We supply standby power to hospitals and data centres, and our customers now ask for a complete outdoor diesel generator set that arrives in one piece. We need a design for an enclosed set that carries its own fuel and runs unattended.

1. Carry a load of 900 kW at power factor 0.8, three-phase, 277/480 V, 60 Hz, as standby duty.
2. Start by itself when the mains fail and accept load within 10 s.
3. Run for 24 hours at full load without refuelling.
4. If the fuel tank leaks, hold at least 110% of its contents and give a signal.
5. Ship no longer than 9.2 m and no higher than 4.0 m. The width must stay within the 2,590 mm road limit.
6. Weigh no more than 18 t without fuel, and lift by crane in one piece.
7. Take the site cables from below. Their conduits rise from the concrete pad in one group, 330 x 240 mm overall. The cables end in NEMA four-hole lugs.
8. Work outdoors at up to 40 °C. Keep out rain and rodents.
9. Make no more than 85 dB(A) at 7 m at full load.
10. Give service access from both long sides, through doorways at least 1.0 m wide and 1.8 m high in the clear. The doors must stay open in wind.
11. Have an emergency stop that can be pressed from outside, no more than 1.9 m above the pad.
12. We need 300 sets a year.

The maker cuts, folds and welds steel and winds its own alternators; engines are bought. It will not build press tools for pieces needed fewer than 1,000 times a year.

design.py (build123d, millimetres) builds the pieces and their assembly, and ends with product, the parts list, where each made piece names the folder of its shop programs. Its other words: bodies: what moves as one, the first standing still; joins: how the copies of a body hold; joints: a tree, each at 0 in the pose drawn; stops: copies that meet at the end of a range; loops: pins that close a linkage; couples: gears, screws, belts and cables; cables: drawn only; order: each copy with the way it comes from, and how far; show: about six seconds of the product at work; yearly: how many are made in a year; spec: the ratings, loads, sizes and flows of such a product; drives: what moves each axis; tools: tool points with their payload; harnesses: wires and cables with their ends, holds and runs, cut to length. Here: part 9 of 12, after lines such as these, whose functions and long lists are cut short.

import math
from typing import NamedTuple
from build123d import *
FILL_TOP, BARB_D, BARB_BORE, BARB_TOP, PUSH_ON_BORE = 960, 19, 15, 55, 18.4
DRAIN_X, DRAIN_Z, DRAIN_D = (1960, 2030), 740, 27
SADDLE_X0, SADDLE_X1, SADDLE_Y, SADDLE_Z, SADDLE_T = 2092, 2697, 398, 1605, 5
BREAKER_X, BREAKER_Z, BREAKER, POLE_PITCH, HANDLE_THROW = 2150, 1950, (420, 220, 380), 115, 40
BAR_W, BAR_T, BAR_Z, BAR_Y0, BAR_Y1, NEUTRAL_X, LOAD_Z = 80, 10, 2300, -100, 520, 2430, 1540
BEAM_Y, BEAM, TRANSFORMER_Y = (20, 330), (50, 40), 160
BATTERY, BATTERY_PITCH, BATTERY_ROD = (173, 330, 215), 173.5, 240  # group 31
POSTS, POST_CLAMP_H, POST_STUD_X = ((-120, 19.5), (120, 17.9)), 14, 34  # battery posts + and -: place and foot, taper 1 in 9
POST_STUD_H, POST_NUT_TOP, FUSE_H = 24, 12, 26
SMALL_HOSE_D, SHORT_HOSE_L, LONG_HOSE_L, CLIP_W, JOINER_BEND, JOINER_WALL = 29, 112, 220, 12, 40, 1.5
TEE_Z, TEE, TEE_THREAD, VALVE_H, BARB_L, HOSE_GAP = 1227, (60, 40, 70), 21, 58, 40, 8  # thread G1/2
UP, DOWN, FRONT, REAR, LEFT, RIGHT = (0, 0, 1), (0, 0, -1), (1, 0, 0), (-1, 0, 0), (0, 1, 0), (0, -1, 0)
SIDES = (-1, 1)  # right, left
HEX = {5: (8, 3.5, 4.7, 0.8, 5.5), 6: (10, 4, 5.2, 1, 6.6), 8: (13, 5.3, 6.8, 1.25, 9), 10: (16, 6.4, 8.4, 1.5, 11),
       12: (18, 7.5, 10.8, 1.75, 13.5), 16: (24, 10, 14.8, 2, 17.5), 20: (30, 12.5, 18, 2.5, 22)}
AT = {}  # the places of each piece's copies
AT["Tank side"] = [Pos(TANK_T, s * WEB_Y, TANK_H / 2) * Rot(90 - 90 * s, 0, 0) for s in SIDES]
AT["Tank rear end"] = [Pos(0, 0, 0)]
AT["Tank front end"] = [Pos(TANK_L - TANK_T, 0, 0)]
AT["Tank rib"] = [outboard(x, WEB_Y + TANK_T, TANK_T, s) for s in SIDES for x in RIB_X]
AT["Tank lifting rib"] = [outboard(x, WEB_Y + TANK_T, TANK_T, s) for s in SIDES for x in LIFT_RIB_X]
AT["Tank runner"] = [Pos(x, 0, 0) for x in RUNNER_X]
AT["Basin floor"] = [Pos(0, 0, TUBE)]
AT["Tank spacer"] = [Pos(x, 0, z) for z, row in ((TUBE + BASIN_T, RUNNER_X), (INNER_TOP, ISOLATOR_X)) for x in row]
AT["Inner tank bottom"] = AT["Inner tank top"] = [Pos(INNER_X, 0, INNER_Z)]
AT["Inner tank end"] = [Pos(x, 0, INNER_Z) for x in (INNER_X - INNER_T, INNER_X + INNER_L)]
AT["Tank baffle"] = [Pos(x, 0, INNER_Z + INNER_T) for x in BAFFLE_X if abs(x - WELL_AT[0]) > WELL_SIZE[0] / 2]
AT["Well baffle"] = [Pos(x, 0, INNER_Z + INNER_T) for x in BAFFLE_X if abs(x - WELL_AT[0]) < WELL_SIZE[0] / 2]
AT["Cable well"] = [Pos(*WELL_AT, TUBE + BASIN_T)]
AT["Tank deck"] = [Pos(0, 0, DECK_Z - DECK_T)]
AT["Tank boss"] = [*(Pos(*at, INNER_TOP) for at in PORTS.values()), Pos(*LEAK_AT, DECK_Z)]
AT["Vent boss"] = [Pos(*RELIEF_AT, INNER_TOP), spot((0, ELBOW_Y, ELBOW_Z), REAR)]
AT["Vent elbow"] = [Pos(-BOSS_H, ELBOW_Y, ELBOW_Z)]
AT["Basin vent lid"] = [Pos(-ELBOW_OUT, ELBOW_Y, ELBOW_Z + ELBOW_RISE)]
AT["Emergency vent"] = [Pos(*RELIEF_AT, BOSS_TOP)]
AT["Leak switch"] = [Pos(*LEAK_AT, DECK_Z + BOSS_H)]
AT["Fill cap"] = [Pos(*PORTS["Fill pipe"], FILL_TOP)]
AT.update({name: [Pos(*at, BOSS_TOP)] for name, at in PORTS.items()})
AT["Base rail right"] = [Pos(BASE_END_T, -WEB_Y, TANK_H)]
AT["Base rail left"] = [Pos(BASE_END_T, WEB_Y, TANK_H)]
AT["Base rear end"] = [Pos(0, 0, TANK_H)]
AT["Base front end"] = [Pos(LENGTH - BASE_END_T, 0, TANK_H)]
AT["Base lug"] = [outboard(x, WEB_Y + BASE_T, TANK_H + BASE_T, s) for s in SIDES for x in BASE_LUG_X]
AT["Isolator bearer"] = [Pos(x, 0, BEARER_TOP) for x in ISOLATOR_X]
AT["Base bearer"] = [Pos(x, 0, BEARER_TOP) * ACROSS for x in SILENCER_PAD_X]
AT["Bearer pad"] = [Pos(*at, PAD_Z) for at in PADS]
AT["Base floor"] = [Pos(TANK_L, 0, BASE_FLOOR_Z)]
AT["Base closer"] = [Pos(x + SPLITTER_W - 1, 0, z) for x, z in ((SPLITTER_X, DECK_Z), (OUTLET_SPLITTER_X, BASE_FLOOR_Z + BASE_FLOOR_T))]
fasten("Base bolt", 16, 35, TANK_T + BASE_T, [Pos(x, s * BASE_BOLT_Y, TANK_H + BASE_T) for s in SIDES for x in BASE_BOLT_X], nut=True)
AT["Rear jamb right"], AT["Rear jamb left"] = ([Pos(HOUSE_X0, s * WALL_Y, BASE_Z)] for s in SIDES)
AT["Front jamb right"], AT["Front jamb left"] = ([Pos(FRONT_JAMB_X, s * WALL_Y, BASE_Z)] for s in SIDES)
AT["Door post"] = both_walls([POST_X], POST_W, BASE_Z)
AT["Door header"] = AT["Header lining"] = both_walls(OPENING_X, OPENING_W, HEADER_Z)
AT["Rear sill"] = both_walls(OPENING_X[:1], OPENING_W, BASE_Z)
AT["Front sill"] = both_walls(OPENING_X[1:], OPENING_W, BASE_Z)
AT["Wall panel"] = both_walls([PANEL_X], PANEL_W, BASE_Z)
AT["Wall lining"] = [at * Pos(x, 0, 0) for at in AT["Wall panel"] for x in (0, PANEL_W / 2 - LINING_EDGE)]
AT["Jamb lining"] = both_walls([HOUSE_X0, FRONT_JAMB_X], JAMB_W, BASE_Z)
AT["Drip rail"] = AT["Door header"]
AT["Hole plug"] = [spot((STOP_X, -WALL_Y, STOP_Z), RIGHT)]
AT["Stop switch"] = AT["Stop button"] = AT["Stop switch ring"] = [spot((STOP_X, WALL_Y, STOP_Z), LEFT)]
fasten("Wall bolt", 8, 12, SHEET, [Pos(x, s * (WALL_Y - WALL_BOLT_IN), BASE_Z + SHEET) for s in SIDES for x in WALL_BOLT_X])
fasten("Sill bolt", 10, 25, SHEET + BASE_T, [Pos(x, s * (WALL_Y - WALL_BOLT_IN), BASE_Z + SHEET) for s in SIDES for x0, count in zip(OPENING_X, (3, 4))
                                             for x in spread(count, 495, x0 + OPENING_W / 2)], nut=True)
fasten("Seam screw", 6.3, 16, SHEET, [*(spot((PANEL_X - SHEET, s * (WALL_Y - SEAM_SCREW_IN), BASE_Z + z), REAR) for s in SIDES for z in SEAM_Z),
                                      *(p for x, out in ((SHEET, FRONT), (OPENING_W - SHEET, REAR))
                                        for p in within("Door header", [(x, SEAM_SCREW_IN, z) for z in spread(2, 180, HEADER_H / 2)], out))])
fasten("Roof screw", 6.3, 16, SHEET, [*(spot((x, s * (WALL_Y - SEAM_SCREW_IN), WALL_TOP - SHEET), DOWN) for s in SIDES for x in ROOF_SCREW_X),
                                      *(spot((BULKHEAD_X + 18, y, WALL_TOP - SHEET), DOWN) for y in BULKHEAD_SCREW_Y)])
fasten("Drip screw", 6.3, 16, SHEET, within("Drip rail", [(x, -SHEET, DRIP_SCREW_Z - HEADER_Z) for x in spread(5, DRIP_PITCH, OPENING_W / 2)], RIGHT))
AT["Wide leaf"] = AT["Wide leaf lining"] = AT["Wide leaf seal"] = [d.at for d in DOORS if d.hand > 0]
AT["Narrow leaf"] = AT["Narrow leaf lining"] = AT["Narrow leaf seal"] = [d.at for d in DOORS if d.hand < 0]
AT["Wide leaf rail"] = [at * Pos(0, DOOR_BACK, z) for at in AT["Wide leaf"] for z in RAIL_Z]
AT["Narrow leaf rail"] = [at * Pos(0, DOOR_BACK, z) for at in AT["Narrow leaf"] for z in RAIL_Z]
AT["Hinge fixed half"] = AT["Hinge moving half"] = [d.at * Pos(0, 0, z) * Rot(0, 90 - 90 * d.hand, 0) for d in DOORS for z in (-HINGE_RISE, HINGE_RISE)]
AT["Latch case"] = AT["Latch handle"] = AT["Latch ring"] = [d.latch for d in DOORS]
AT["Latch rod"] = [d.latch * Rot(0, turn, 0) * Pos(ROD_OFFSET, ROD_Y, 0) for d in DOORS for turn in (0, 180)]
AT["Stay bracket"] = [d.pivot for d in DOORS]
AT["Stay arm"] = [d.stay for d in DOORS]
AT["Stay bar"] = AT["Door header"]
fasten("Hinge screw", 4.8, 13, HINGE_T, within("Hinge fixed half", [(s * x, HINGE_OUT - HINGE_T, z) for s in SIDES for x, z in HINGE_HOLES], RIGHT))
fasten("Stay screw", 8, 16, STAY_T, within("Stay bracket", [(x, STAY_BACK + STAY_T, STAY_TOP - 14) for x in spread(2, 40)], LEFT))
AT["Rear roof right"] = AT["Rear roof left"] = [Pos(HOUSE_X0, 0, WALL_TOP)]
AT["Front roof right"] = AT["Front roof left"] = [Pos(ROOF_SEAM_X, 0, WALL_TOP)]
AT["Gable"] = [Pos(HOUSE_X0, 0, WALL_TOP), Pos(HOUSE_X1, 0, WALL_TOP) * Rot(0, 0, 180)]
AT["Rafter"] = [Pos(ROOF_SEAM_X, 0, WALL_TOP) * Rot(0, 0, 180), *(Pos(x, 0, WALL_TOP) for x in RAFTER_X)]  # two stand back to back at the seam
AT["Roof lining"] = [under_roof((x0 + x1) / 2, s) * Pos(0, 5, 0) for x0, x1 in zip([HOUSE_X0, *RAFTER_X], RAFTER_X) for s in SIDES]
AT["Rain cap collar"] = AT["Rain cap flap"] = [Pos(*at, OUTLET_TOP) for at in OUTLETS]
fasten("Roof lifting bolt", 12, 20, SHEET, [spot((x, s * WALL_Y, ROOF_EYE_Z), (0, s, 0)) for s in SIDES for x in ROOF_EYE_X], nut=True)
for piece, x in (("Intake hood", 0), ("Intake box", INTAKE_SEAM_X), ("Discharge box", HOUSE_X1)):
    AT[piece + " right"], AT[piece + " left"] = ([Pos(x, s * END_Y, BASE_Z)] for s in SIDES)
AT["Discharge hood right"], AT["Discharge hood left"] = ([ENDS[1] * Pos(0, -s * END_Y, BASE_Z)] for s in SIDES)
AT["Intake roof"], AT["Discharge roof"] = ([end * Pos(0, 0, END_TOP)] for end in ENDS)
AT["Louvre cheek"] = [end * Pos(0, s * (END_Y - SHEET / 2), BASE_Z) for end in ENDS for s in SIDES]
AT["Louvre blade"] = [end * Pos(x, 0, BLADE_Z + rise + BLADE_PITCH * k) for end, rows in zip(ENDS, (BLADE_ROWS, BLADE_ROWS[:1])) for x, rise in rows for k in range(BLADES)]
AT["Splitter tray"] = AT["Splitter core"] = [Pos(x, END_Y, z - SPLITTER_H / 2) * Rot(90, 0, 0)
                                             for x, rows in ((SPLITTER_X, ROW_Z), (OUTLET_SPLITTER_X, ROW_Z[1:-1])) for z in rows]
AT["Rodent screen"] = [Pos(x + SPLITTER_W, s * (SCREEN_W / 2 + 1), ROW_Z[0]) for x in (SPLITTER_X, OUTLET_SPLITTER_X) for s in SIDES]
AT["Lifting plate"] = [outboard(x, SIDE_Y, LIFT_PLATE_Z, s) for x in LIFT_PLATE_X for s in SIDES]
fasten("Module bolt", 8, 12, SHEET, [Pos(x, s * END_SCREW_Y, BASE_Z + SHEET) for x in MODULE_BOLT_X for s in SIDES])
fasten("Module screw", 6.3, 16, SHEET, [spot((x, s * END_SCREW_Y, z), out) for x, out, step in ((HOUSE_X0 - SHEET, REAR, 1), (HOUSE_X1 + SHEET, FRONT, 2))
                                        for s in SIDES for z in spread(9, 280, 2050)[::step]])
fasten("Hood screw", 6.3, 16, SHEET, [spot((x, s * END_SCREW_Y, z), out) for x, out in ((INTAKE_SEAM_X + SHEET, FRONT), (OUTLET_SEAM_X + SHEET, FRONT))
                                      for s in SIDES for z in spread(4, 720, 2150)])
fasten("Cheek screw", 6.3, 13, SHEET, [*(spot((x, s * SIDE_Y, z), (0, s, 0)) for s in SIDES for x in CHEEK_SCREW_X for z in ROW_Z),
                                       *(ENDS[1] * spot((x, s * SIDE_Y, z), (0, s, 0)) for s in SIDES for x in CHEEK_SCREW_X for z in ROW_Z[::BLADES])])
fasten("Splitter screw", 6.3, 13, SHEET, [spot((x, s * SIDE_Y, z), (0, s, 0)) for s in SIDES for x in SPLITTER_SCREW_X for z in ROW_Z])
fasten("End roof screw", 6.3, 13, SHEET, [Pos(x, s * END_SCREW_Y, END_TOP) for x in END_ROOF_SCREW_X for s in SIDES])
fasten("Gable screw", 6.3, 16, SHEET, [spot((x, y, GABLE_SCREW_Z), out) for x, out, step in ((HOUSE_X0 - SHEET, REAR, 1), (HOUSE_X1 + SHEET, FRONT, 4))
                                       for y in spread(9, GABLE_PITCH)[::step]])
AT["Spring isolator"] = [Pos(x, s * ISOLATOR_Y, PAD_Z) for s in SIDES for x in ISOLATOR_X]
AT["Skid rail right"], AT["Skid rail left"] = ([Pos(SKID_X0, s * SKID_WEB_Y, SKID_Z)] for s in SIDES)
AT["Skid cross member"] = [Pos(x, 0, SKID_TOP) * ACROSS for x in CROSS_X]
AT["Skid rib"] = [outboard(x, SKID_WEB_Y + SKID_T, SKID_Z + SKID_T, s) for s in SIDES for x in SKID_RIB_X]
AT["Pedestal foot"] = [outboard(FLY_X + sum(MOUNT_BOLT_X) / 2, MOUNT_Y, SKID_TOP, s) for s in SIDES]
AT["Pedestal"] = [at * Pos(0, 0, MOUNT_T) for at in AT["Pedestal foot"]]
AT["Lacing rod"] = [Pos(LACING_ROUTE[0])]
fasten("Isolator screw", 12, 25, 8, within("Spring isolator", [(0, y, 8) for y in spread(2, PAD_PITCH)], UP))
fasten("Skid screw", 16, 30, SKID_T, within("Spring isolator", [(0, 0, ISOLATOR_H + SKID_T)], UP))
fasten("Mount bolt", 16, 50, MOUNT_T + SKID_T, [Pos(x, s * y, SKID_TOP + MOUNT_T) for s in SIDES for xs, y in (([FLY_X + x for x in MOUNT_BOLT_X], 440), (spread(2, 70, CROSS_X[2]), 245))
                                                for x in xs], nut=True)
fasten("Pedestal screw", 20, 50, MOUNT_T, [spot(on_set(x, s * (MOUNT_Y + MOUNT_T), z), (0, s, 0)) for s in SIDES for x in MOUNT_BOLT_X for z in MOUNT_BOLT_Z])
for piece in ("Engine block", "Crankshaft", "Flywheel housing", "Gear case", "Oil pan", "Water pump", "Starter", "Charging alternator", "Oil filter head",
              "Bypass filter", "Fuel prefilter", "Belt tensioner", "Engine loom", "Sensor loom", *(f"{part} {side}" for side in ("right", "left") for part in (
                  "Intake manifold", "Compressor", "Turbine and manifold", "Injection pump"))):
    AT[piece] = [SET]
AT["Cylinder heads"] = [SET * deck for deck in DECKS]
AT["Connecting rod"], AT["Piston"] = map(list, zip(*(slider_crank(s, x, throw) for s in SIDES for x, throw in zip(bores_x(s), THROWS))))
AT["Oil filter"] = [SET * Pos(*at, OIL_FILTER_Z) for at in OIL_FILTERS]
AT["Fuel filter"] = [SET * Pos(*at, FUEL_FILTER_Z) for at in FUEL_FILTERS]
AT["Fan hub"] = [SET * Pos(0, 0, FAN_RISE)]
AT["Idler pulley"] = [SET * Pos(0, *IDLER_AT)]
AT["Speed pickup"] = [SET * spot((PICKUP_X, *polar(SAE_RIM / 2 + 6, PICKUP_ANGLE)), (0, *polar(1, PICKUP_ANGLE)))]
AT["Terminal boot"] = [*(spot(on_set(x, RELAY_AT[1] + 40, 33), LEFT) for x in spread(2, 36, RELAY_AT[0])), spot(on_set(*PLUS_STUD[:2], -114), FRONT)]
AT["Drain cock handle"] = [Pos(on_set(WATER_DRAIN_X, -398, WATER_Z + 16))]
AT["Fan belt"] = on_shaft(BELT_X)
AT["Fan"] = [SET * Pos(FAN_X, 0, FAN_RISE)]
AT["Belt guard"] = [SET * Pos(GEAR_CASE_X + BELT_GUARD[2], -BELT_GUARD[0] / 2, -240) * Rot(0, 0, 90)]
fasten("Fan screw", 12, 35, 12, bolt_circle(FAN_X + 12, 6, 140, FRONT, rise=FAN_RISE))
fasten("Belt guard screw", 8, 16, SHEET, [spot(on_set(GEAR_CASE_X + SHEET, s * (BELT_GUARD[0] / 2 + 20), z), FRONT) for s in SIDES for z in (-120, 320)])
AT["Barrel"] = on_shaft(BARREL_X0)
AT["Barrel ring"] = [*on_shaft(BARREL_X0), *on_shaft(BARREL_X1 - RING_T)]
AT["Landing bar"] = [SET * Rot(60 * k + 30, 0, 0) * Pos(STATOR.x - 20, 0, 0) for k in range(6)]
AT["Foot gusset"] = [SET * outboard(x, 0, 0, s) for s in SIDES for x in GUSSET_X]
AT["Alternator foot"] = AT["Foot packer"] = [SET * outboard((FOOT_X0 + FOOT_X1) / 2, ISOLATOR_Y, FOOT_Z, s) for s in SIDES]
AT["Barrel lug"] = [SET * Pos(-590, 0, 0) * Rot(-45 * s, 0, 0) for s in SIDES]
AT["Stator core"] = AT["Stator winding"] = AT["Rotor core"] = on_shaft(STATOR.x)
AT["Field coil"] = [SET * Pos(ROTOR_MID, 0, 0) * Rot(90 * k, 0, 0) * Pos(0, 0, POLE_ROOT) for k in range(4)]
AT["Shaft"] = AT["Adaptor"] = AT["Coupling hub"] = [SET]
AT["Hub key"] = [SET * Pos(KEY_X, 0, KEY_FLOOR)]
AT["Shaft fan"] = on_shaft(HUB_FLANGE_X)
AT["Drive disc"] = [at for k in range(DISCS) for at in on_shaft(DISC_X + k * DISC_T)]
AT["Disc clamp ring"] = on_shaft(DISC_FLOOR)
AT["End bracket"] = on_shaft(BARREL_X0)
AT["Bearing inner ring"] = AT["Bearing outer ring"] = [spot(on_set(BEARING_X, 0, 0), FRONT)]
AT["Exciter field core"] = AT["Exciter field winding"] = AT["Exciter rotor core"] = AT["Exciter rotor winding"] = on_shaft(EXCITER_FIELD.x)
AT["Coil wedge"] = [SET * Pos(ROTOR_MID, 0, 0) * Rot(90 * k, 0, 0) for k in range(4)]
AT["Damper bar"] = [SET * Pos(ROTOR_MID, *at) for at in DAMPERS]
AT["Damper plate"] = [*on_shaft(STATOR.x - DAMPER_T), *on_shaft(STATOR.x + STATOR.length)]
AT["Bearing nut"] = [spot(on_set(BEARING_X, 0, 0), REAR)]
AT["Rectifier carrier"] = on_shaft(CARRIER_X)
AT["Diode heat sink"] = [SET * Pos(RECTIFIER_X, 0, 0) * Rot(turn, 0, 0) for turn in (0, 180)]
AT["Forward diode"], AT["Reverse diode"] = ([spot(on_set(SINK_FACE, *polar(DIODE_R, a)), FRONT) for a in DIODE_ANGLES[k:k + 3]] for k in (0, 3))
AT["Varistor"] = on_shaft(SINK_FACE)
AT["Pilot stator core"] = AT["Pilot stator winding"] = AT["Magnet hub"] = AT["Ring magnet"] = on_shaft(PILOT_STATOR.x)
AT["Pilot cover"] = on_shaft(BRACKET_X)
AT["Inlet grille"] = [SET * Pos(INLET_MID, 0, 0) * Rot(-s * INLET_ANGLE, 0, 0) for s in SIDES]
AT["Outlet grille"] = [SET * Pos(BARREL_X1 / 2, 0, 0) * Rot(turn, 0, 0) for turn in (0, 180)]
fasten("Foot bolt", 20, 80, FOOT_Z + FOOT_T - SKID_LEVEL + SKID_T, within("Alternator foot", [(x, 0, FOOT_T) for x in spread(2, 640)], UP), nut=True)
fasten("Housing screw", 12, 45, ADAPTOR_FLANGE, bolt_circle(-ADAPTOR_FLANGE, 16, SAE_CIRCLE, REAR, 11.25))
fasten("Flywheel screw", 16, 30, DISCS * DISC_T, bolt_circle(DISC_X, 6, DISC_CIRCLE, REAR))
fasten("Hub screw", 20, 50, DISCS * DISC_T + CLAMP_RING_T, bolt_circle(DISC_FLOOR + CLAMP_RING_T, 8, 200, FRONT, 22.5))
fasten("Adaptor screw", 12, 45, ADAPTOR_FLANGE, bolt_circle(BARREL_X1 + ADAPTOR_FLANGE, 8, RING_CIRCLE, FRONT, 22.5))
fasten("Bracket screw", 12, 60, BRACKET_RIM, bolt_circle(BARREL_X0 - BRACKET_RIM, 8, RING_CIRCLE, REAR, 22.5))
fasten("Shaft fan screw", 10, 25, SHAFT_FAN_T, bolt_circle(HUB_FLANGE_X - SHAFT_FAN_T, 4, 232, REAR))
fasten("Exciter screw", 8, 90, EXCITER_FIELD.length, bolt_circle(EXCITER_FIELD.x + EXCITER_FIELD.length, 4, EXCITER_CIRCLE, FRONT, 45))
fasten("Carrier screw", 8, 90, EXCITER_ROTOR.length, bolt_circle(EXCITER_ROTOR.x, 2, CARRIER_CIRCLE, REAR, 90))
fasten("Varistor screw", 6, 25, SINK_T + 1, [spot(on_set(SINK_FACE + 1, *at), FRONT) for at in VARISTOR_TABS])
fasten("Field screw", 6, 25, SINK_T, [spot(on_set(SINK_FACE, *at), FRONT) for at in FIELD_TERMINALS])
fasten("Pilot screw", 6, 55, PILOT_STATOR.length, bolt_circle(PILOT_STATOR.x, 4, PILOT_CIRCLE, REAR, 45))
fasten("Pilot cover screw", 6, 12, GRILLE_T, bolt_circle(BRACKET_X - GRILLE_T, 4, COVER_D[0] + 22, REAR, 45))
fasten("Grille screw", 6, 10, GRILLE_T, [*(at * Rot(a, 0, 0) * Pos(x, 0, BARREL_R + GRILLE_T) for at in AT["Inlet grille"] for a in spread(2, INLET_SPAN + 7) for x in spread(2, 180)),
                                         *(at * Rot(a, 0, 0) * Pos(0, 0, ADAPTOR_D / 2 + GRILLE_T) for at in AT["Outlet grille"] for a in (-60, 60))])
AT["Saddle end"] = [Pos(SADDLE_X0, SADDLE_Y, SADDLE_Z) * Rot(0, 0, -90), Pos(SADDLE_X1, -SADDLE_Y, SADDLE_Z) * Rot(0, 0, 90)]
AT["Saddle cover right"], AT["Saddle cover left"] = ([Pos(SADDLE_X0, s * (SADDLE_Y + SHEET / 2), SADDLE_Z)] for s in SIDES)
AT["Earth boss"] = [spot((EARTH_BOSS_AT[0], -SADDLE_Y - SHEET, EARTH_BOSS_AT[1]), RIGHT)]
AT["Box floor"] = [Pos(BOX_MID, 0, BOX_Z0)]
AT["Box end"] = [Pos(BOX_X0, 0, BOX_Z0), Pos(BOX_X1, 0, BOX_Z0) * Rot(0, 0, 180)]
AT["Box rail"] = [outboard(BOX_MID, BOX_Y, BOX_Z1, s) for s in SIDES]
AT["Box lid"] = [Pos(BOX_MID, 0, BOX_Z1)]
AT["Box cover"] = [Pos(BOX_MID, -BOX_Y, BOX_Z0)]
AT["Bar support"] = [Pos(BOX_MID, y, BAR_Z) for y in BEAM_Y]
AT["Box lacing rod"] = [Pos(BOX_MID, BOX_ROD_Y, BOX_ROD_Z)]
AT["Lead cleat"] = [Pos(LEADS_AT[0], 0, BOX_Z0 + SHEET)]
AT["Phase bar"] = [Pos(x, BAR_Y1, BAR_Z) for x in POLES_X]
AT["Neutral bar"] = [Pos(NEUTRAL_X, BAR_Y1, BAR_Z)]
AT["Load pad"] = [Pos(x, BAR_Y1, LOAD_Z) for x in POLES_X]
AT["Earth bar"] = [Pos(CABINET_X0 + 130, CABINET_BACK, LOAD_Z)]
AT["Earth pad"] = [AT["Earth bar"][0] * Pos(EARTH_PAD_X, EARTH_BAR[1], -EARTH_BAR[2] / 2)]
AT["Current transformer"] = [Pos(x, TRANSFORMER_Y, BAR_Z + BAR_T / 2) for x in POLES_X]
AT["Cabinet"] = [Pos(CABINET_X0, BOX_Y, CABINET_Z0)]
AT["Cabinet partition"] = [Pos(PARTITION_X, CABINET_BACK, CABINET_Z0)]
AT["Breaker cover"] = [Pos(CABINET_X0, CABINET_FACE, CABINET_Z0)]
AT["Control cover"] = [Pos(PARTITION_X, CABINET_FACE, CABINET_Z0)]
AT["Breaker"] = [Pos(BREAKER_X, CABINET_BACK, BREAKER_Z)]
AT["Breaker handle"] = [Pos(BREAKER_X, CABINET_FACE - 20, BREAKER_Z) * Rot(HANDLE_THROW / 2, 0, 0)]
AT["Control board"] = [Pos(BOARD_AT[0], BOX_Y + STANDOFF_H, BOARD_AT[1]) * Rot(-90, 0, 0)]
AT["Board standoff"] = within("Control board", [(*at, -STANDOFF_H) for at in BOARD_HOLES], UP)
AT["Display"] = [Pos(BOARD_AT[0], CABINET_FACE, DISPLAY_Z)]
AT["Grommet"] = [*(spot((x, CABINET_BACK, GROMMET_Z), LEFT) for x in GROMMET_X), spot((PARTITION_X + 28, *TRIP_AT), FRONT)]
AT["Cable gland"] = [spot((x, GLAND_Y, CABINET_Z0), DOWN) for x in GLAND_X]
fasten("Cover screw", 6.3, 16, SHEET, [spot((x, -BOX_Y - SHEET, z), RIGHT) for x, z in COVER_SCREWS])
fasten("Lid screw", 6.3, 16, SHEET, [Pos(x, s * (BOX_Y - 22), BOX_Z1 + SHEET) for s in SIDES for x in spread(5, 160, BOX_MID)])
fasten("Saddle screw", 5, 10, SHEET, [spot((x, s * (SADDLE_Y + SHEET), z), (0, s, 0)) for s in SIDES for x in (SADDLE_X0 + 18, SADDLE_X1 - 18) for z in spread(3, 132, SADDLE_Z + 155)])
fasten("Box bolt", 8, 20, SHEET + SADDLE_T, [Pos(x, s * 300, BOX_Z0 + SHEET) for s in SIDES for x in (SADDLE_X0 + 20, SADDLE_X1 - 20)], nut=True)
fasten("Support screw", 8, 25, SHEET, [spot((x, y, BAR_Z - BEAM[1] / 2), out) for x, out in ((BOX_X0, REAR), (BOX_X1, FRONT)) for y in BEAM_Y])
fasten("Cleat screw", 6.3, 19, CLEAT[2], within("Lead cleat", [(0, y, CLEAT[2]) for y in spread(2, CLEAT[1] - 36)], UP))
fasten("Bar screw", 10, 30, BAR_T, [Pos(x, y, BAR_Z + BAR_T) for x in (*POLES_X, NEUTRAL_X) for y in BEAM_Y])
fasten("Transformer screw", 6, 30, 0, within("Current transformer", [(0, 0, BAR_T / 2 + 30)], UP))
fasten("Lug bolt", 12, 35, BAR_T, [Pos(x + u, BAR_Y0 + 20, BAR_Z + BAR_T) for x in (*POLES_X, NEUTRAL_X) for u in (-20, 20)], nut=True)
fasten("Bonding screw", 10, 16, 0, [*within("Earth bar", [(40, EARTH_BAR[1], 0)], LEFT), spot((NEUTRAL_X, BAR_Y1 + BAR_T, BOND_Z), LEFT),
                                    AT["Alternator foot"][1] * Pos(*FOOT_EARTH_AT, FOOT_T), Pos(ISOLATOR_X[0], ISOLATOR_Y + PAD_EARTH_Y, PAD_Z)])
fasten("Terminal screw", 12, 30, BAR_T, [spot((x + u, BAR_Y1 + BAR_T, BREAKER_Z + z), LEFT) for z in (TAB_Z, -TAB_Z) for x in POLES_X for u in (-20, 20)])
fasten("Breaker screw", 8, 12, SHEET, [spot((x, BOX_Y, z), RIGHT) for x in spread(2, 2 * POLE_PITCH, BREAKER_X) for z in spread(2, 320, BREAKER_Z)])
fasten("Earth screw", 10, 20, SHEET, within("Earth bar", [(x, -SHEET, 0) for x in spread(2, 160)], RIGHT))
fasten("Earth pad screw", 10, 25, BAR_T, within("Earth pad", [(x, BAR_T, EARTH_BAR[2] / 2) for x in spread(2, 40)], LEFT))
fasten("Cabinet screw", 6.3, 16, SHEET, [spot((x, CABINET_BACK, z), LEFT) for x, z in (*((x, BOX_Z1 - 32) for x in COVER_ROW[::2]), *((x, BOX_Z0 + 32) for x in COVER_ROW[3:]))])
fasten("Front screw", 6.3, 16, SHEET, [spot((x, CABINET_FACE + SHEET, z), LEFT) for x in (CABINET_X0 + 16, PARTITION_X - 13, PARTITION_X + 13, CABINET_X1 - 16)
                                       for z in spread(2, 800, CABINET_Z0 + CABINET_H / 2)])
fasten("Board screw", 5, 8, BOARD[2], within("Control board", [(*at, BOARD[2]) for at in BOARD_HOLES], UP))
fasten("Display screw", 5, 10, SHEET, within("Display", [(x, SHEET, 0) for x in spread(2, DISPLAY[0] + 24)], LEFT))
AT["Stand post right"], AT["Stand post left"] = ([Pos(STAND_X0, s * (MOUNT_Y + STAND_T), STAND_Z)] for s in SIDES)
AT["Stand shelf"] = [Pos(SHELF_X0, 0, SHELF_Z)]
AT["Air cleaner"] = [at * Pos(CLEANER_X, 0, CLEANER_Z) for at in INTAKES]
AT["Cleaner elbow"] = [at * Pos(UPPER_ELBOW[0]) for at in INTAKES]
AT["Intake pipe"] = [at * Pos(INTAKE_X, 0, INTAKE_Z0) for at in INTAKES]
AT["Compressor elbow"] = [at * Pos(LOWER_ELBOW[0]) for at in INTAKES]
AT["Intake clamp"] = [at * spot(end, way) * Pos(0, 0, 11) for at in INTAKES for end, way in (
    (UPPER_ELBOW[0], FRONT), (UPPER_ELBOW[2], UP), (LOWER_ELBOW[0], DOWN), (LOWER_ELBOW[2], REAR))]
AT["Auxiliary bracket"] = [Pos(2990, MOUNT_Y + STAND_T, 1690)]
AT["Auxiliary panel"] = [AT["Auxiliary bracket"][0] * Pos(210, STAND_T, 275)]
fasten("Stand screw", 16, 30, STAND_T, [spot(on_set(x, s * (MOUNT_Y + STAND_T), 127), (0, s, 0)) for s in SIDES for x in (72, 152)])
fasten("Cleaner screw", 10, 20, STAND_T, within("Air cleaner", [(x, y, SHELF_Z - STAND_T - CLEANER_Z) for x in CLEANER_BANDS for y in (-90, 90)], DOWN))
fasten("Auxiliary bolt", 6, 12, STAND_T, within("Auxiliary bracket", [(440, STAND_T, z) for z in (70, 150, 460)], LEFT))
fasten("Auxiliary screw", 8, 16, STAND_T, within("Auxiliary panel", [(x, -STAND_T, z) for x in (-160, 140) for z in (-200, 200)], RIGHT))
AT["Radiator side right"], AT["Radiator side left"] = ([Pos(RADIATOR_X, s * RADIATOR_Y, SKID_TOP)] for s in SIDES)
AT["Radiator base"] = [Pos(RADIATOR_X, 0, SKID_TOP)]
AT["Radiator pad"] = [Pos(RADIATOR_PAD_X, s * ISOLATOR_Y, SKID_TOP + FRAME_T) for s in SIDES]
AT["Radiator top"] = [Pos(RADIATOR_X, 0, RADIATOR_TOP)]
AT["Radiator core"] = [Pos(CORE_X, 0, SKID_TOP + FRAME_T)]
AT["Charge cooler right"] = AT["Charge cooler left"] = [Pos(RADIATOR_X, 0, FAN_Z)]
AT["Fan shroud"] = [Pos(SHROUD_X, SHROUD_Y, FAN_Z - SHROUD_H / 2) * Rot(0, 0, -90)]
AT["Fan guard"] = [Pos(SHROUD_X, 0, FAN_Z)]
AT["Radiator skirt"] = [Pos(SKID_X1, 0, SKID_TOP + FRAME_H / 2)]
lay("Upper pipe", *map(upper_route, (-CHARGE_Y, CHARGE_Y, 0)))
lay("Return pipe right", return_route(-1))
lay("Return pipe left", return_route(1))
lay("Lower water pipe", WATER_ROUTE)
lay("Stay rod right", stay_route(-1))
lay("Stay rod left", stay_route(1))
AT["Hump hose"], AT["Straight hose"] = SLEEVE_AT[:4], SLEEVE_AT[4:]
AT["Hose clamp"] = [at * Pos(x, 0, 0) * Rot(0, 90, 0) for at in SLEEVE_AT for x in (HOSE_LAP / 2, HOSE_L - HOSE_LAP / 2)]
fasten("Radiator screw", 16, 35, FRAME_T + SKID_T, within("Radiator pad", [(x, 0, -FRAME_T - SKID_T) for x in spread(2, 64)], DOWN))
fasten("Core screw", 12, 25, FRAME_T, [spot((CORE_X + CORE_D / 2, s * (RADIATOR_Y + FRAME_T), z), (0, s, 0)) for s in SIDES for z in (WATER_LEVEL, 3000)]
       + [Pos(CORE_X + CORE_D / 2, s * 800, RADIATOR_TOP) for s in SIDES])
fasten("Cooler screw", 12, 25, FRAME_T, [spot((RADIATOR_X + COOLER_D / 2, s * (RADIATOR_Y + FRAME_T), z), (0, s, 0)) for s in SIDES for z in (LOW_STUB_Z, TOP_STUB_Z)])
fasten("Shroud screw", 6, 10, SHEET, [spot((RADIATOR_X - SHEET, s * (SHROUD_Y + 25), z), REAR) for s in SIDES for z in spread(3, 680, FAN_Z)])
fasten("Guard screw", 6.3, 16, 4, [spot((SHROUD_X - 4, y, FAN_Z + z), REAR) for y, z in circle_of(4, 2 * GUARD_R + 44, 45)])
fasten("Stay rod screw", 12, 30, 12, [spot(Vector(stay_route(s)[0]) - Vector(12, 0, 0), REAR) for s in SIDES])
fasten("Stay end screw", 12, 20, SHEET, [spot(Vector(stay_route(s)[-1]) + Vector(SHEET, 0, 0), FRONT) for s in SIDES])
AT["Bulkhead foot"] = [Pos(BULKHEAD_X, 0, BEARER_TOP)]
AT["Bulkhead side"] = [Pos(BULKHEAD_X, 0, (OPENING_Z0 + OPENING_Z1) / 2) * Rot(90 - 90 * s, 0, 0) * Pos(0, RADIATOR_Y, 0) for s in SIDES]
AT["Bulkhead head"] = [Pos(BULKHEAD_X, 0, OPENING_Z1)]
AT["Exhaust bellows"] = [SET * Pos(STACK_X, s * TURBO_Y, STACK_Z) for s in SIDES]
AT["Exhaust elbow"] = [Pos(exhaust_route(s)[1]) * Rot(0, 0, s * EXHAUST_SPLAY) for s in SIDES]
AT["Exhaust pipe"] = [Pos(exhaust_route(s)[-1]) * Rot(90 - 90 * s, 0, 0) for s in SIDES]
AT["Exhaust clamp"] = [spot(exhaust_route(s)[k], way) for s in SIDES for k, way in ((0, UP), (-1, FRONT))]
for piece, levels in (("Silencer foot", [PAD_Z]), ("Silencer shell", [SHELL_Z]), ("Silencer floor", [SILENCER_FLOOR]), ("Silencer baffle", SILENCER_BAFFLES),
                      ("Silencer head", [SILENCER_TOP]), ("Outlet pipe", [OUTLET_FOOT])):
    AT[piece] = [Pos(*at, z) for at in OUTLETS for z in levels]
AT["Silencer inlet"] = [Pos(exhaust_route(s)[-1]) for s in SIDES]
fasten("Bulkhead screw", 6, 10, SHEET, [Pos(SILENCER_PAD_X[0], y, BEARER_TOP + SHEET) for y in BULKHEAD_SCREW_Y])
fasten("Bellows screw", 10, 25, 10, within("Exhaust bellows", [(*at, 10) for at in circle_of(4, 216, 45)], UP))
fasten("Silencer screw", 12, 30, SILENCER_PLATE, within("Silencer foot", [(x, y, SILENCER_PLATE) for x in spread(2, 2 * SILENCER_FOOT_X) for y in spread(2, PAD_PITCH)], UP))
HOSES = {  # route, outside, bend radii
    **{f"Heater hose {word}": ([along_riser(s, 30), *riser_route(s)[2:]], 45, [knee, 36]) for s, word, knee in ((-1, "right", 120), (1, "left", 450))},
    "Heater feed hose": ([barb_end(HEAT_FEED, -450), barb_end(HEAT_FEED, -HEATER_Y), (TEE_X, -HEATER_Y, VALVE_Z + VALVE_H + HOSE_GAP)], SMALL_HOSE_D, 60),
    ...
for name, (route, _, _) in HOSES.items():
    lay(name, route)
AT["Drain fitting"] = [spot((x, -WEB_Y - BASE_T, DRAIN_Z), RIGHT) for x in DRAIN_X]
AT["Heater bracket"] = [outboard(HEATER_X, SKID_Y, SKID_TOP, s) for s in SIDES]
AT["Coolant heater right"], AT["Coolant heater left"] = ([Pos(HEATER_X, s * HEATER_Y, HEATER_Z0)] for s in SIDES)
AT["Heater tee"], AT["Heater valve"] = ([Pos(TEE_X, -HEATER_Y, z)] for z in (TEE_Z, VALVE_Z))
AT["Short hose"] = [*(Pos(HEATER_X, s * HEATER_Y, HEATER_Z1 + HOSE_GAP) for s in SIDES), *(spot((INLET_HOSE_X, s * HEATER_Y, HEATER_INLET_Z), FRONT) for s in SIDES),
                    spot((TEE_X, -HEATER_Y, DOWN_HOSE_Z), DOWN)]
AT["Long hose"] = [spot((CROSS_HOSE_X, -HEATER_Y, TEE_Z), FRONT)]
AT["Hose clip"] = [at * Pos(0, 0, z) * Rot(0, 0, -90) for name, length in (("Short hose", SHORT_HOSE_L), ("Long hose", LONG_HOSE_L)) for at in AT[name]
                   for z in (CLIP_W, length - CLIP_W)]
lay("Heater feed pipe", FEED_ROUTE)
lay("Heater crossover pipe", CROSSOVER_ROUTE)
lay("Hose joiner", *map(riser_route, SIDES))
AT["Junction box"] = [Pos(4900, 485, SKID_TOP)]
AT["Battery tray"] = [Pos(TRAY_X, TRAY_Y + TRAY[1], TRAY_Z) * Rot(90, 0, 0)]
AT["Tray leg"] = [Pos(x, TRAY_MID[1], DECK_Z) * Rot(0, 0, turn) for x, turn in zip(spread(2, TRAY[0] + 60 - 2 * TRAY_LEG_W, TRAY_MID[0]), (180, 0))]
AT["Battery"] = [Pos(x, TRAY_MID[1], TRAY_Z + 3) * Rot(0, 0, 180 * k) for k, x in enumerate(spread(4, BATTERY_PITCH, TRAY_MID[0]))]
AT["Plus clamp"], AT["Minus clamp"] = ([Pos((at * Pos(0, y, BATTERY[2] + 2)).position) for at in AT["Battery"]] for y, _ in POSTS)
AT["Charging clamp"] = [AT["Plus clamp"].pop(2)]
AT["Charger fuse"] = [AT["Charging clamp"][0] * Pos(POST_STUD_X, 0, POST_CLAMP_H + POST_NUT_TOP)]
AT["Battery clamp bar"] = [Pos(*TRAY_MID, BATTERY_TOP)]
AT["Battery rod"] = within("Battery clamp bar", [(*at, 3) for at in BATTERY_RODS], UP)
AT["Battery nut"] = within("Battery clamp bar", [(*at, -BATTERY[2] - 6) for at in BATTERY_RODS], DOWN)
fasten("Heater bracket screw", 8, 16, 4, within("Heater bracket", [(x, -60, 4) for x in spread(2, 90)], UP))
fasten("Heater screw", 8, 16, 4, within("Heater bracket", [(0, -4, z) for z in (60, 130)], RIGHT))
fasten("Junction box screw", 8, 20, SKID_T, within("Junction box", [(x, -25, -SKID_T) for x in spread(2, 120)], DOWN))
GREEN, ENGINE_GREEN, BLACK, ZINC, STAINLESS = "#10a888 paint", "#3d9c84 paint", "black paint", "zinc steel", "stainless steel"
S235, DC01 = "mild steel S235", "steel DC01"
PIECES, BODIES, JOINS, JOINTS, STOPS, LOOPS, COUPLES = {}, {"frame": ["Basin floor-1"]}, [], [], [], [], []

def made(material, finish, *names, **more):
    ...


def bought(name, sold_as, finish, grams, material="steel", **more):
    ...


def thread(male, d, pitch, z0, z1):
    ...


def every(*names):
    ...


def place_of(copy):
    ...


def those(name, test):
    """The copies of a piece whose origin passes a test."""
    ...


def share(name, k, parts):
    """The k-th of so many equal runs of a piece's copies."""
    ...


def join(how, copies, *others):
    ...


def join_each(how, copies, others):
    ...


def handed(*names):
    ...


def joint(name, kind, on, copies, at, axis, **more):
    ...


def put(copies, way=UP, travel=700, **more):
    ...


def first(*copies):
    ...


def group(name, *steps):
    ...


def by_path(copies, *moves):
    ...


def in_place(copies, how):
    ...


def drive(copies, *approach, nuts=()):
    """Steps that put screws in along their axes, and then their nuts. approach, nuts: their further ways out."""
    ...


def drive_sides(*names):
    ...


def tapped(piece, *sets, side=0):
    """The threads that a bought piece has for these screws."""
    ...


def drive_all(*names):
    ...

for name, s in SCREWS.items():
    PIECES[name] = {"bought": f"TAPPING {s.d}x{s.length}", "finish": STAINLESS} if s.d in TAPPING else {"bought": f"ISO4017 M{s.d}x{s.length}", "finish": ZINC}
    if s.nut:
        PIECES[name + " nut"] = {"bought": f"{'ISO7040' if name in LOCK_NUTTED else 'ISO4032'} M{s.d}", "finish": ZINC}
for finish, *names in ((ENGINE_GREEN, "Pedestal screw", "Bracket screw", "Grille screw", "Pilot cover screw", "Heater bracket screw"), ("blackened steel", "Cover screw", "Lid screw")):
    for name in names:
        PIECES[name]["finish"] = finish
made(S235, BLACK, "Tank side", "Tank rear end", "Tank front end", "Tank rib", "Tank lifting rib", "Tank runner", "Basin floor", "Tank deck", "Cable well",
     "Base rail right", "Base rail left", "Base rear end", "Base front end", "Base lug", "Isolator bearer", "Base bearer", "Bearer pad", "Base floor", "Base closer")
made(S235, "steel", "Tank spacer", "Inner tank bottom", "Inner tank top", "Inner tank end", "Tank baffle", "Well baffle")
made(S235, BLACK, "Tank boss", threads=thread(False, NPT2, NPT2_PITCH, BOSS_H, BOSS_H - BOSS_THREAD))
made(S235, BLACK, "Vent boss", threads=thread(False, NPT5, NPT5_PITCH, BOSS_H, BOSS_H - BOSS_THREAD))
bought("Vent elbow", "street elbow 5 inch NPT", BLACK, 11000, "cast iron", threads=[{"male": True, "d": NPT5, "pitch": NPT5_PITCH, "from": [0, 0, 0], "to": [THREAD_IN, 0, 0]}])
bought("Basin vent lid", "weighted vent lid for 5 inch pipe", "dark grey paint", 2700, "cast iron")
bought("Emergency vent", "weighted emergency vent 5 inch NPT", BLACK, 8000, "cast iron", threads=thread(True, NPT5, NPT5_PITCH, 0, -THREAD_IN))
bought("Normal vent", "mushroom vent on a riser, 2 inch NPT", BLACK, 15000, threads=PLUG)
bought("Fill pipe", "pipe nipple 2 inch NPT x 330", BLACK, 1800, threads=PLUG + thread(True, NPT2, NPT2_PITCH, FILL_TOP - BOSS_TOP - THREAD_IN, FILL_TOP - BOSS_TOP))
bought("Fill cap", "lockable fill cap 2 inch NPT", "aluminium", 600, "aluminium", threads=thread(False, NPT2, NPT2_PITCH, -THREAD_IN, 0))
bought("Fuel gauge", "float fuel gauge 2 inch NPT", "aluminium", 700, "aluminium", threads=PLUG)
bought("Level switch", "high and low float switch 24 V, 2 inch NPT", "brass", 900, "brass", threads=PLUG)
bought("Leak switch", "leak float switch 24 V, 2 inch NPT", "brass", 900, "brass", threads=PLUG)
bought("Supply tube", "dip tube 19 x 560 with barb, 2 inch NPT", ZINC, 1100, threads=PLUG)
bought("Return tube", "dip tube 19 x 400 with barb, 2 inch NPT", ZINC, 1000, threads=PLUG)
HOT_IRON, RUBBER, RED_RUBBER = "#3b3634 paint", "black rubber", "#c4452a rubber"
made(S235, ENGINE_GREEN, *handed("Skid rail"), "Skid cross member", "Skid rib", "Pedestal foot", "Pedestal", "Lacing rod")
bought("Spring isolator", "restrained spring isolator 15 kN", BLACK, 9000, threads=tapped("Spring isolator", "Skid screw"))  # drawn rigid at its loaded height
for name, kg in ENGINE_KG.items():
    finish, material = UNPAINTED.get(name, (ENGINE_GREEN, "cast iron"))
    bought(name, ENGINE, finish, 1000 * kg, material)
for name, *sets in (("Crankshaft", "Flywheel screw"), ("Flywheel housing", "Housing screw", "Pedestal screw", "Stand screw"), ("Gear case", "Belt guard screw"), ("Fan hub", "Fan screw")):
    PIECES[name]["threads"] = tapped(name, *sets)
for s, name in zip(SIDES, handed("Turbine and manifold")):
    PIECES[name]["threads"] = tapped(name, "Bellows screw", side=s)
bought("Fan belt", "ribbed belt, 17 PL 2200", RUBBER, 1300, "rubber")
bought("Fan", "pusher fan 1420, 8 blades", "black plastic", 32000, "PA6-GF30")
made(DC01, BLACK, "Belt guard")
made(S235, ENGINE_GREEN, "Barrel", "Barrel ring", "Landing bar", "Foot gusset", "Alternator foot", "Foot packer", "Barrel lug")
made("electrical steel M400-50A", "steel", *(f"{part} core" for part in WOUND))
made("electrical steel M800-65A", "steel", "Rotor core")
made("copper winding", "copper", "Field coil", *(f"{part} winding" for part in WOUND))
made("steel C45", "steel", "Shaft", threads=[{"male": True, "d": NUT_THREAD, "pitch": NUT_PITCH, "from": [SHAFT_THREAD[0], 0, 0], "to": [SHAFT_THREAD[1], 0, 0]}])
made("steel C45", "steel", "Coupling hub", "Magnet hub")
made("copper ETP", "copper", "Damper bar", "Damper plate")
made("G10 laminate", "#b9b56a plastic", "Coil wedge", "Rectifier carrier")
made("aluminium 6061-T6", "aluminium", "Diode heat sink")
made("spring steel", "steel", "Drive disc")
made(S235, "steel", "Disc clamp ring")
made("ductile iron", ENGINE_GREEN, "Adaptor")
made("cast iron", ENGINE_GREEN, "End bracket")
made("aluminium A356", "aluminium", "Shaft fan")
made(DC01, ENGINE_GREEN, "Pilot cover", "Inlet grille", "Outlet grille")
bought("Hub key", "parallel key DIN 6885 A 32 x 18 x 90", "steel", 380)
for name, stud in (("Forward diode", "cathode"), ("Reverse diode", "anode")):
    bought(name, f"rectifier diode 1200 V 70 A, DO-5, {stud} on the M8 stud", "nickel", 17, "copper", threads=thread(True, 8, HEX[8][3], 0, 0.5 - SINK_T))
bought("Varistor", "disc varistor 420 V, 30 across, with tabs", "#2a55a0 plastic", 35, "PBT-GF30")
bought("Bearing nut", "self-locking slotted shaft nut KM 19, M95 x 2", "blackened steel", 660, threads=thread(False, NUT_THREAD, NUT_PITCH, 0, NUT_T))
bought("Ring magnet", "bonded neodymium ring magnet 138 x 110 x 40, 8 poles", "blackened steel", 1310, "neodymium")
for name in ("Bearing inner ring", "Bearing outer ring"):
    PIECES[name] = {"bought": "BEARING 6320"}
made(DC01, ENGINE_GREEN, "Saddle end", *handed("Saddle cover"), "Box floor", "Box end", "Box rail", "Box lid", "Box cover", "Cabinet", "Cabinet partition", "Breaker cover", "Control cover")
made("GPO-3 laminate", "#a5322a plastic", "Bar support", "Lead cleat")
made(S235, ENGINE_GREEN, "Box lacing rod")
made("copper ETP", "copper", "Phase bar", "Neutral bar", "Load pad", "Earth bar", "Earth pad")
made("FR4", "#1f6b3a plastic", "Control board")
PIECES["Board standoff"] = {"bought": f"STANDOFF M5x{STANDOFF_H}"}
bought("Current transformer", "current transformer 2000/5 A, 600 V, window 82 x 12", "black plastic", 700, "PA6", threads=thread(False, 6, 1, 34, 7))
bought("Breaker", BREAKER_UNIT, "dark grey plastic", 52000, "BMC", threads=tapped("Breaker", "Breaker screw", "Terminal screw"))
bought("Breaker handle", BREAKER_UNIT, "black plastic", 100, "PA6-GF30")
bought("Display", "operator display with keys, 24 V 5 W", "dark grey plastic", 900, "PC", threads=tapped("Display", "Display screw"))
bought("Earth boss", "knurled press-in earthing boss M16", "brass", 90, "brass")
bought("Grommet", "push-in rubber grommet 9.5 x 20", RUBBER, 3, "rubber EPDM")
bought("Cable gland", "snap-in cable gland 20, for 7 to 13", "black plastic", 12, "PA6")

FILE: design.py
joint("breaker", "hinge", "frame", ["Breaker handle-1"], place_of("Breaker handle-1").position, REAR, range=[0, HANDLE_THROW], holds_by=["Breaker handle-1", "Breaker-1"])

BOX_ORDER = [
    group("terminal box", first("Box floor-1"), put("Box end-1", REAR), put("Box end-2", FRONT), put(every("Box lacing rod", "Lead cleat")), *drive_all("Cleat screw"),
          put(every("Box rail")), put("Bar support-2"), *drive(those("Support screw", lambda p: p.Y > TRANSFORMER_Y))),
    group("cabinet", first("Cabinet-1"), put("Cabinet partition-1", LEFT), put(every("Board standoff"), RIGHT), put(every("Breaker", "Breaker handle"), LEFT), *drive_all("Breaker screw"),
          put(every("Earth bar", "Control board", "Load pad"), LEFT), *drive_all("Earth screw", "Board screw"), *drive(share("Terminal screw", 1, 2)),
          put("Earth pad-1", LEFT), *drive_all("Earth pad screw"),
          put(every("Grommet")[:-1], LEFT), put(every("Grommet")[-1], FRONT, 30), put(every("Cable gland"), DOWN)),
    group("saddle cover", first("Saddle cover right-1"), put("Earth boss-1", RIGHT)),
    group("control cover", first("Control cover-1"), put("Display-1", RIGHT), *drive_all("Display screw")),
]
BOX_STEPS = [
    put("@terminal box"), *(step for c, at in zip(every("Box bolt"), AT["Box bolt"])
                            for step in drive([c], (0, -at.position.Y, 0), nuts=[((SADDLE_X0 + SADDLE_X1) / 2 - at.position.X, 0, 0)])),
    put("@saddle cover", RIGHT), put("Saddle cover left-1", LEFT), *drive_all("Saddle screw"),
    put("@cabinet", LEFT), *drive_all("Cabinet screw"), put(every("Phase bar", "Neutral bar"), LEFT, 1100),
    by_path(every("Current transformer"), (0, BAR_Y0 - TRANSFORMER_Y - 30, 0), (0, 0, 360)),
    by_path(["Bar support-1"], (0, BAR_Y0 - BEAM_Y[0] - 30, 0), (0, 0, 400)), *drive(those("Support screw", lambda p: p.Y < TRANSFORMER_Y)),
    *drive_all("Bar screw", "Transformer screw"), *drive(every("Bonding screw")[:2]), *drive_all("Lug bolt"), *drive(share("Terminal screw", 0, 2)),
    put("Box lid-1"), put("Box cover-1", RIGHT), *drive_all("Lid screw", "Cover screw"),
]

# ---------------------------------------------------------------- air cleaners and radiator

made(S235, ENGINE_GREEN, *handed("Stand post", "Stay rod"), "Stand shelf", "Intake pipe")
made(S235, BLACK, "Auxiliary bracket", *handed("Radiator side", "Return pipe"), "Radiator base", "Radiator pad", "Radiator top", "Upper pipe", "Lower water pipe")
made(DC01, BLACK, "Fan shroud")
bought("Air cleaner", "dry air cleaner 330 x 630 with bands, 45 m3/min", BLACK, 19000, threads=tapped("Air cleaner", "Cleaner screw"))
bought("Cleaner elbow", "EPDM intake elbow 170, long", RUBBER, 1300, "rubber")
bought("Compressor elbow", "EPDM intake elbow 170, short", RUBBER, 1000, "rubber")
bought("Intake clamp", "worm-drive hose clip 170-190", STAINLESS, 90, "stainless steel 304", flexible=True)
bought("Auxiliary panel", "load centre 240 V 60 A with battery charger 24 V 10 A", ENGINE_GREEN, 14000, threads=tapped("Auxiliary panel", "Auxiliary screw"))
bought("Radiator core", "jacket water radiator core with tanks, cap, sight glass and low-level switch, 400 kW", BLACK, 420000, "copper", threads=tapped("Radiator core", "Core screw"))
for s, name in zip(SIDES, handed("Charge cooler")):
    bought(name, f"air-to-air {name.lower()}, 125 kW", BLACK, 95000, "aluminium", threads=tapped(name, "Cooler screw", side=s))
bought("Fan guard", "welded wire fan guard 1490", BLACK, 16000)
bought("Radiator skirt", "EPDM sponge seal 45 x 15, joined to a frame 1990 x 2045", RUBBER, 800, "foam")
bought("Hump hose", "silicone hump hose 100 x 150", RED_RUBBER, 450, "silicone")
bought("Straight hose", "reinforced silicone hose 100 x 150", RUBBER, 360, "silicone")
bought("Hose clamp", "T-bolt hose clip 108-116", STAINLESS, 70, "stainless steel 304", flexible=True)

join("weld", every(*handed("Stand post")), "Stand shelf-1")
join("weld", every("Radiator pad", *handed("Radiator side")), "Radiator base-1")
join("glue", ["Radiator skirt-1"], *every(*handed("Radiator side")))
for n, compressor_copy in enumerate(every(*handed("Compressor")), 1):
    elbows = [f"Cleaner elbow-{n}"] * 2 + [f"Compressor elbow-{n}"] * 2
    join_each("clamp", share("Intake clamp", n - 1, 2), elbows)
    join_each("press", elbows, (f"Air cleaner-{n}", f"Intake pipe-{n}", f"Intake pipe-{n}", compressor_copy))  # pushed on, and gripped by the clips
PIPE_RUNS = [("Compressor right-1", "Upper pipe-1", "Charge cooler right-1"), ("Compressor left-1", "Upper pipe-2", "Charge cooler left-1"),
             ("Intake manifold right-1", "Return pipe right-1", "Charge cooler right-1"), ("Intake manifold left-1", "Return pipe left-1", "Charge cooler left-1"),
             ("Gear case-1", "Upper pipe-3", "Radiator core-1"), ("Water pump-1", "Lower water pipe-1", "Radiator core-1")]
SLEEVES = every("Hump hose", "Straight hose")
for k, sleeve in enumerate(SLEEVES):
    end, run = divmod(k, len(PIPE_RUNS))
    join("press", [sleeve], *PIPE_RUNS[run][end:end + 2])  # pushed on, and gripped by the clips
    join("clamp", share("Hose clamp", k, len(SLEEVES)), sleeve)

COOLING_ORDER = [
    group("stand", first("Stand shelf-1"), put(every(*handed("Stand post")), DOWN)),
    group("auxiliary panel", first("Auxiliary bracket-1"), put("Auxiliary panel-1", LEFT), *drive_all("Auxiliary screw")),
    group("shroud", first("Fan shroud-1"), put(every("Fan guard", *handed("Stay rod")), REAR), *drive_all("Guard screw", "Stay end screw")),
    group("radiator", first("Radiator base-1"), put(every("Radiator pad")), put("Radiator side right-1", RIGHT), put("Radiator side left-1", LEFT), put("Radiator core-1", travel=2200),
          put(every(*handed("Charge cooler")), REAR), put("Radiator top-1"), *drive_all("Core screw", "Cooler screw"), put("Radiator skirt-1", FRONT)),
]
COOLING_STEPS = [
    by_path(every("Compressor elbow"), (-45, 0, 0), (0, 0, 700)), put(every("Intake pipe")), put("@stand", travel=1200), *drive_all("Stand screw"), put(every("Cleaner elbow")),
    put(every("Air cleaner"), REAR), *drive_all("Cleaner screw"), in_place(every("Intake clamp"), "opened"), put("@auxiliary panel", LEFT),
    *drive_all("Auxiliary bolt"), in_place(["Fan belt-1"], "wound"), put("Belt guard-1", FRONT), *drive_all("Belt guard screw"),  # the endless belt is laid on
    put(SLEEVES[:len(PIPE_RUNS)], FRONT), put([run[1] for run in PIPE_RUNS], FRONT, 1200), put(SLEEVES[len(PIPE_RUNS):], FRONT),
    put("@shroud", FRONT, 1400), *drive_sides("Stay rod screw"),
    put("Fan-1", FRONT), *drive_all("Fan screw"), put("@radiator", FRONT), *drive_sides("Radiator screw"), *drive_all("Shroud screw"), in_place(every("Hose clamp"), "opened"),
]

# ---------------------------------------------------------------- exhaust, heaters, hoses and batteries

made(DC01, "#55574f paint", "Bulkhead foot", "Bulkhead side", "Bulkhead head")
made(S235, BLACK, "Exhaust pipe", "Silencer foot", "Silencer shell", "Silencer floor", "Silencer baffle", "Silencer head", "Outlet pipe", "Silencer inlet",
     "Battery tray", "Tray leg", "Battery clamp bar")
made(S235, ENGINE_GREEN, "Heater bracket", "Hose joiner", "Heater feed pipe", "Heater crossover pipe")
bought("Exhaust bellows", "flanged stainless exhaust bellows 6 inch x 530 with heat shield", BLACK, 10500, "stainless steel 304")
bought("Exhaust elbow", "weld elbow 6 inch, 90 degrees", BLACK, 5300)
bought("Exhaust clamp", "exhaust band clip 6 inch", STAINLESS, 200, "stainless steel 304", flexible=True)
for s, name in zip(SIDES, handed("Coolant heater")):
    bought(name, f"{name.lower()} 240 V 5000 W with thermostat and cut-out", ENGINE_GREEN, 4500, "aluminium", threads=tapped(name, "Heater screw", side=s))
for name, (route, outside, _) in HOSES.items():
    run = round(sum((Vector(b) - Vector(a)).length for a, b in zip(route, route[1:])), -1)
    kind = "NBR" if name.startswith(("Fuel", "Oil")) else "EPDM" if outside == SMALL_HOSE_D else "sleeved EPDM"
    bought(name, f"{kind} push-on {name.lower()} {BARB_D} x {run:.0f}", RUBBER, run / 2, "rubber")
for name, length in (("Short hose", SHORT_HOSE_L), ("Long hose", LONG_HOSE_L)):
    bought(name, f"silicone coolant hose {BARB_D} x {length}", RED_RUBBER, length / 2, "silicone")
bought("Hose clip", "worm-drive hose clip 20-32", STAINLESS, 13, "stainless steel 304")
bought("Heater tee", "manifold tee G1/2 with two barbs 19", "aluminium", 480, "aluminium", threads=thread(False, TEE_THREAD, 1.814, TEE[2] / 2, TEE[2] / 2 - 16))
bought("Heater valve", "non-return valve G1/2 with barb 19", "brass", 240, "brass", threads=thread(True, TEE_THREAD, 1.814, 0, -12))
bought("Drain fitting", "drain fitting M27 x 2 with barb and plug", ZINC, 300, threads=thread(True, DRAIN_D, 2, 0, -14))
bought("Junction box", "heater junction box with contactors, 240 V 50 A", ENGINE_GREEN, 3000, threads=tapped("Junction box", "Junction box screw"))
bought("Battery", "lead-acid starting battery 12 V 950 A, group 31", "black plastic", 26000, "PP")
for name, pole in (("Plus clamp", "+"), ("Minus clamp", "-")):
    bought(name, f"battery post clip {pole} with pinch bolt and two M10 studs", "brass", 260, "brass")
bought("Charging clamp", "battery post clip + with pinch bolt and two long M10 studs", "brass", 270, "brass",
       threads=[{"male": True, "d": 10, "pitch": HEX[10][3], "from": [POST_STUD_X, 0, POST_CLAMP_H], "to": [POST_STUD_X, 0, POST_CLAMP_H + POST_STUD_H]}])
for clamps in (every("Minus clamp"), ["Plus clamp-1", "Plus clamp-2", "Charging clamp-1", "Plus clamp-3"]):
    join_each("clamp", clamps, every("Battery"))
bought("Charger fuse", "battery terminal fuse 32 V 20 A, for an M10 stud, with an M6 stud", "black plastic", 40, "PA6-GF30", threads=thread(False, 10, HEX[10][3], 0, POST_STUD_H - POST_NUT_TOP + 3))
bought("Battery rod", f"battery hold-down bolt M8 x {BATTERY_ROD}", ZINC, 100, threads=thread(True, 8, HEX[8][3], 50 - BATTERY_ROD, -BATTERY_ROD))
PIECES["Battery nut"] = {"bought": "ISO7040 M8", "finish": ZINC}

join("weld", every("Bulkhead side"), "Bulkhead foot-1", "Bulkhead head-1")
join("weld", every("Tray leg"), "Battery tray-1", "Tank deck-1")
EXHAUST_ORDER = [group("bulkhead", first("Bulkhead foot-1"), put(every("Bulkhead side")), put("Bulkhead head-1"))]
for n, word in enumerate(("right", "left"), 1):
    shell, outlet, inlet, head, run, elbow = (f"{part}-{n}" for part in ("Silencer shell", "Outlet pipe", "Silencer inlet", "Silencer head", "Exhaust pipe", "Exhaust elbow"))
    baffles, clips, heater = share("Silencer baffle", n - 1, 2), share("Exhaust clamp", n - 1, 2), f"Coolant heater {word}-1"
    join("weld", [f"Silencer foot-{n}", f"Silencer floor-{n}", head, inlet], shell)
    join("weld", [*baffles, head], outlet)
    join("weld", [elbow], run)
    join("clamp", clips[:1], f"Exhaust bellows-{n}", elbow)
    join("clamp", clips[1:], run, inlet)
    join("press", [f"Heater hose {word}-1"], f"Hose joiner-{n}", "Engine block-1")
    EXHAUST_ORDER += [
        group(f"outlet {n}", first(outlet), put(baffles, DOWN, 1400), put(head)),
        group(f"silencer {n}", first(shell), put(f"Silencer floor-{n}", DOWN), put(f"Silencer foot-{n}", DOWN), put(f"@outlet {n}", travel=2200), put(inlet, REAR)),
        group(f"exhaust {n}", first(run), put(elbow, DOWN)),
        group(f"heater {n}", first(f"Heater bracket-{n}"), put(heater, (0, SIDES[n - 1], 0)), *drive(share("Heater screw", n - 1, 2))),
    ]
HEATERS, FEED_PIPES, RED_HOSES = every(*handed("Coolant heater")), every("Heater feed pipe", "Heater crossover pipe"), every("Short hose", "Long hose")
join_each("press", RED_HOSES, 2 * HEATERS + 2 * ["Heater tee-1"])  # pushed on, and gripped by the clips
join_each("press", RED_HOSES, every("Hose joiner") + 2 * FEED_PIPES)
CLIPPED_HOSES = [f"@clipped hose {n}" for n, _ in enumerate(RED_HOSES, 1)]
for k, red in enumerate(RED_HOSES):
    clips, along = share("Hose clip", k, len(RED_HOSES)), place_of(red).z_axis.direction
    join("clamp", clips, red)
    EXHAUST_ORDER.append(group(CLIPPED_HOSES[k][1:], first(red), *(put(clip, along * s, 30) for clip, s in zip(clips, SIDES))))
for name, *ends in (("Heater feed hose", "Water pump-1", "Heater valve-1"), ("Fuel supply hose", "Fuel prefilter-1", "Supply tube-1"), ("Fuel return hose", "Engine block-1", "Return tube-1"),
                    ("Oil drain hose", "Oil pan-1", "Drain fitting-1"), ("Coolant drain hose", "Water pump-1", "Drain fitting-2")):
    join("press", every(name), *ends)
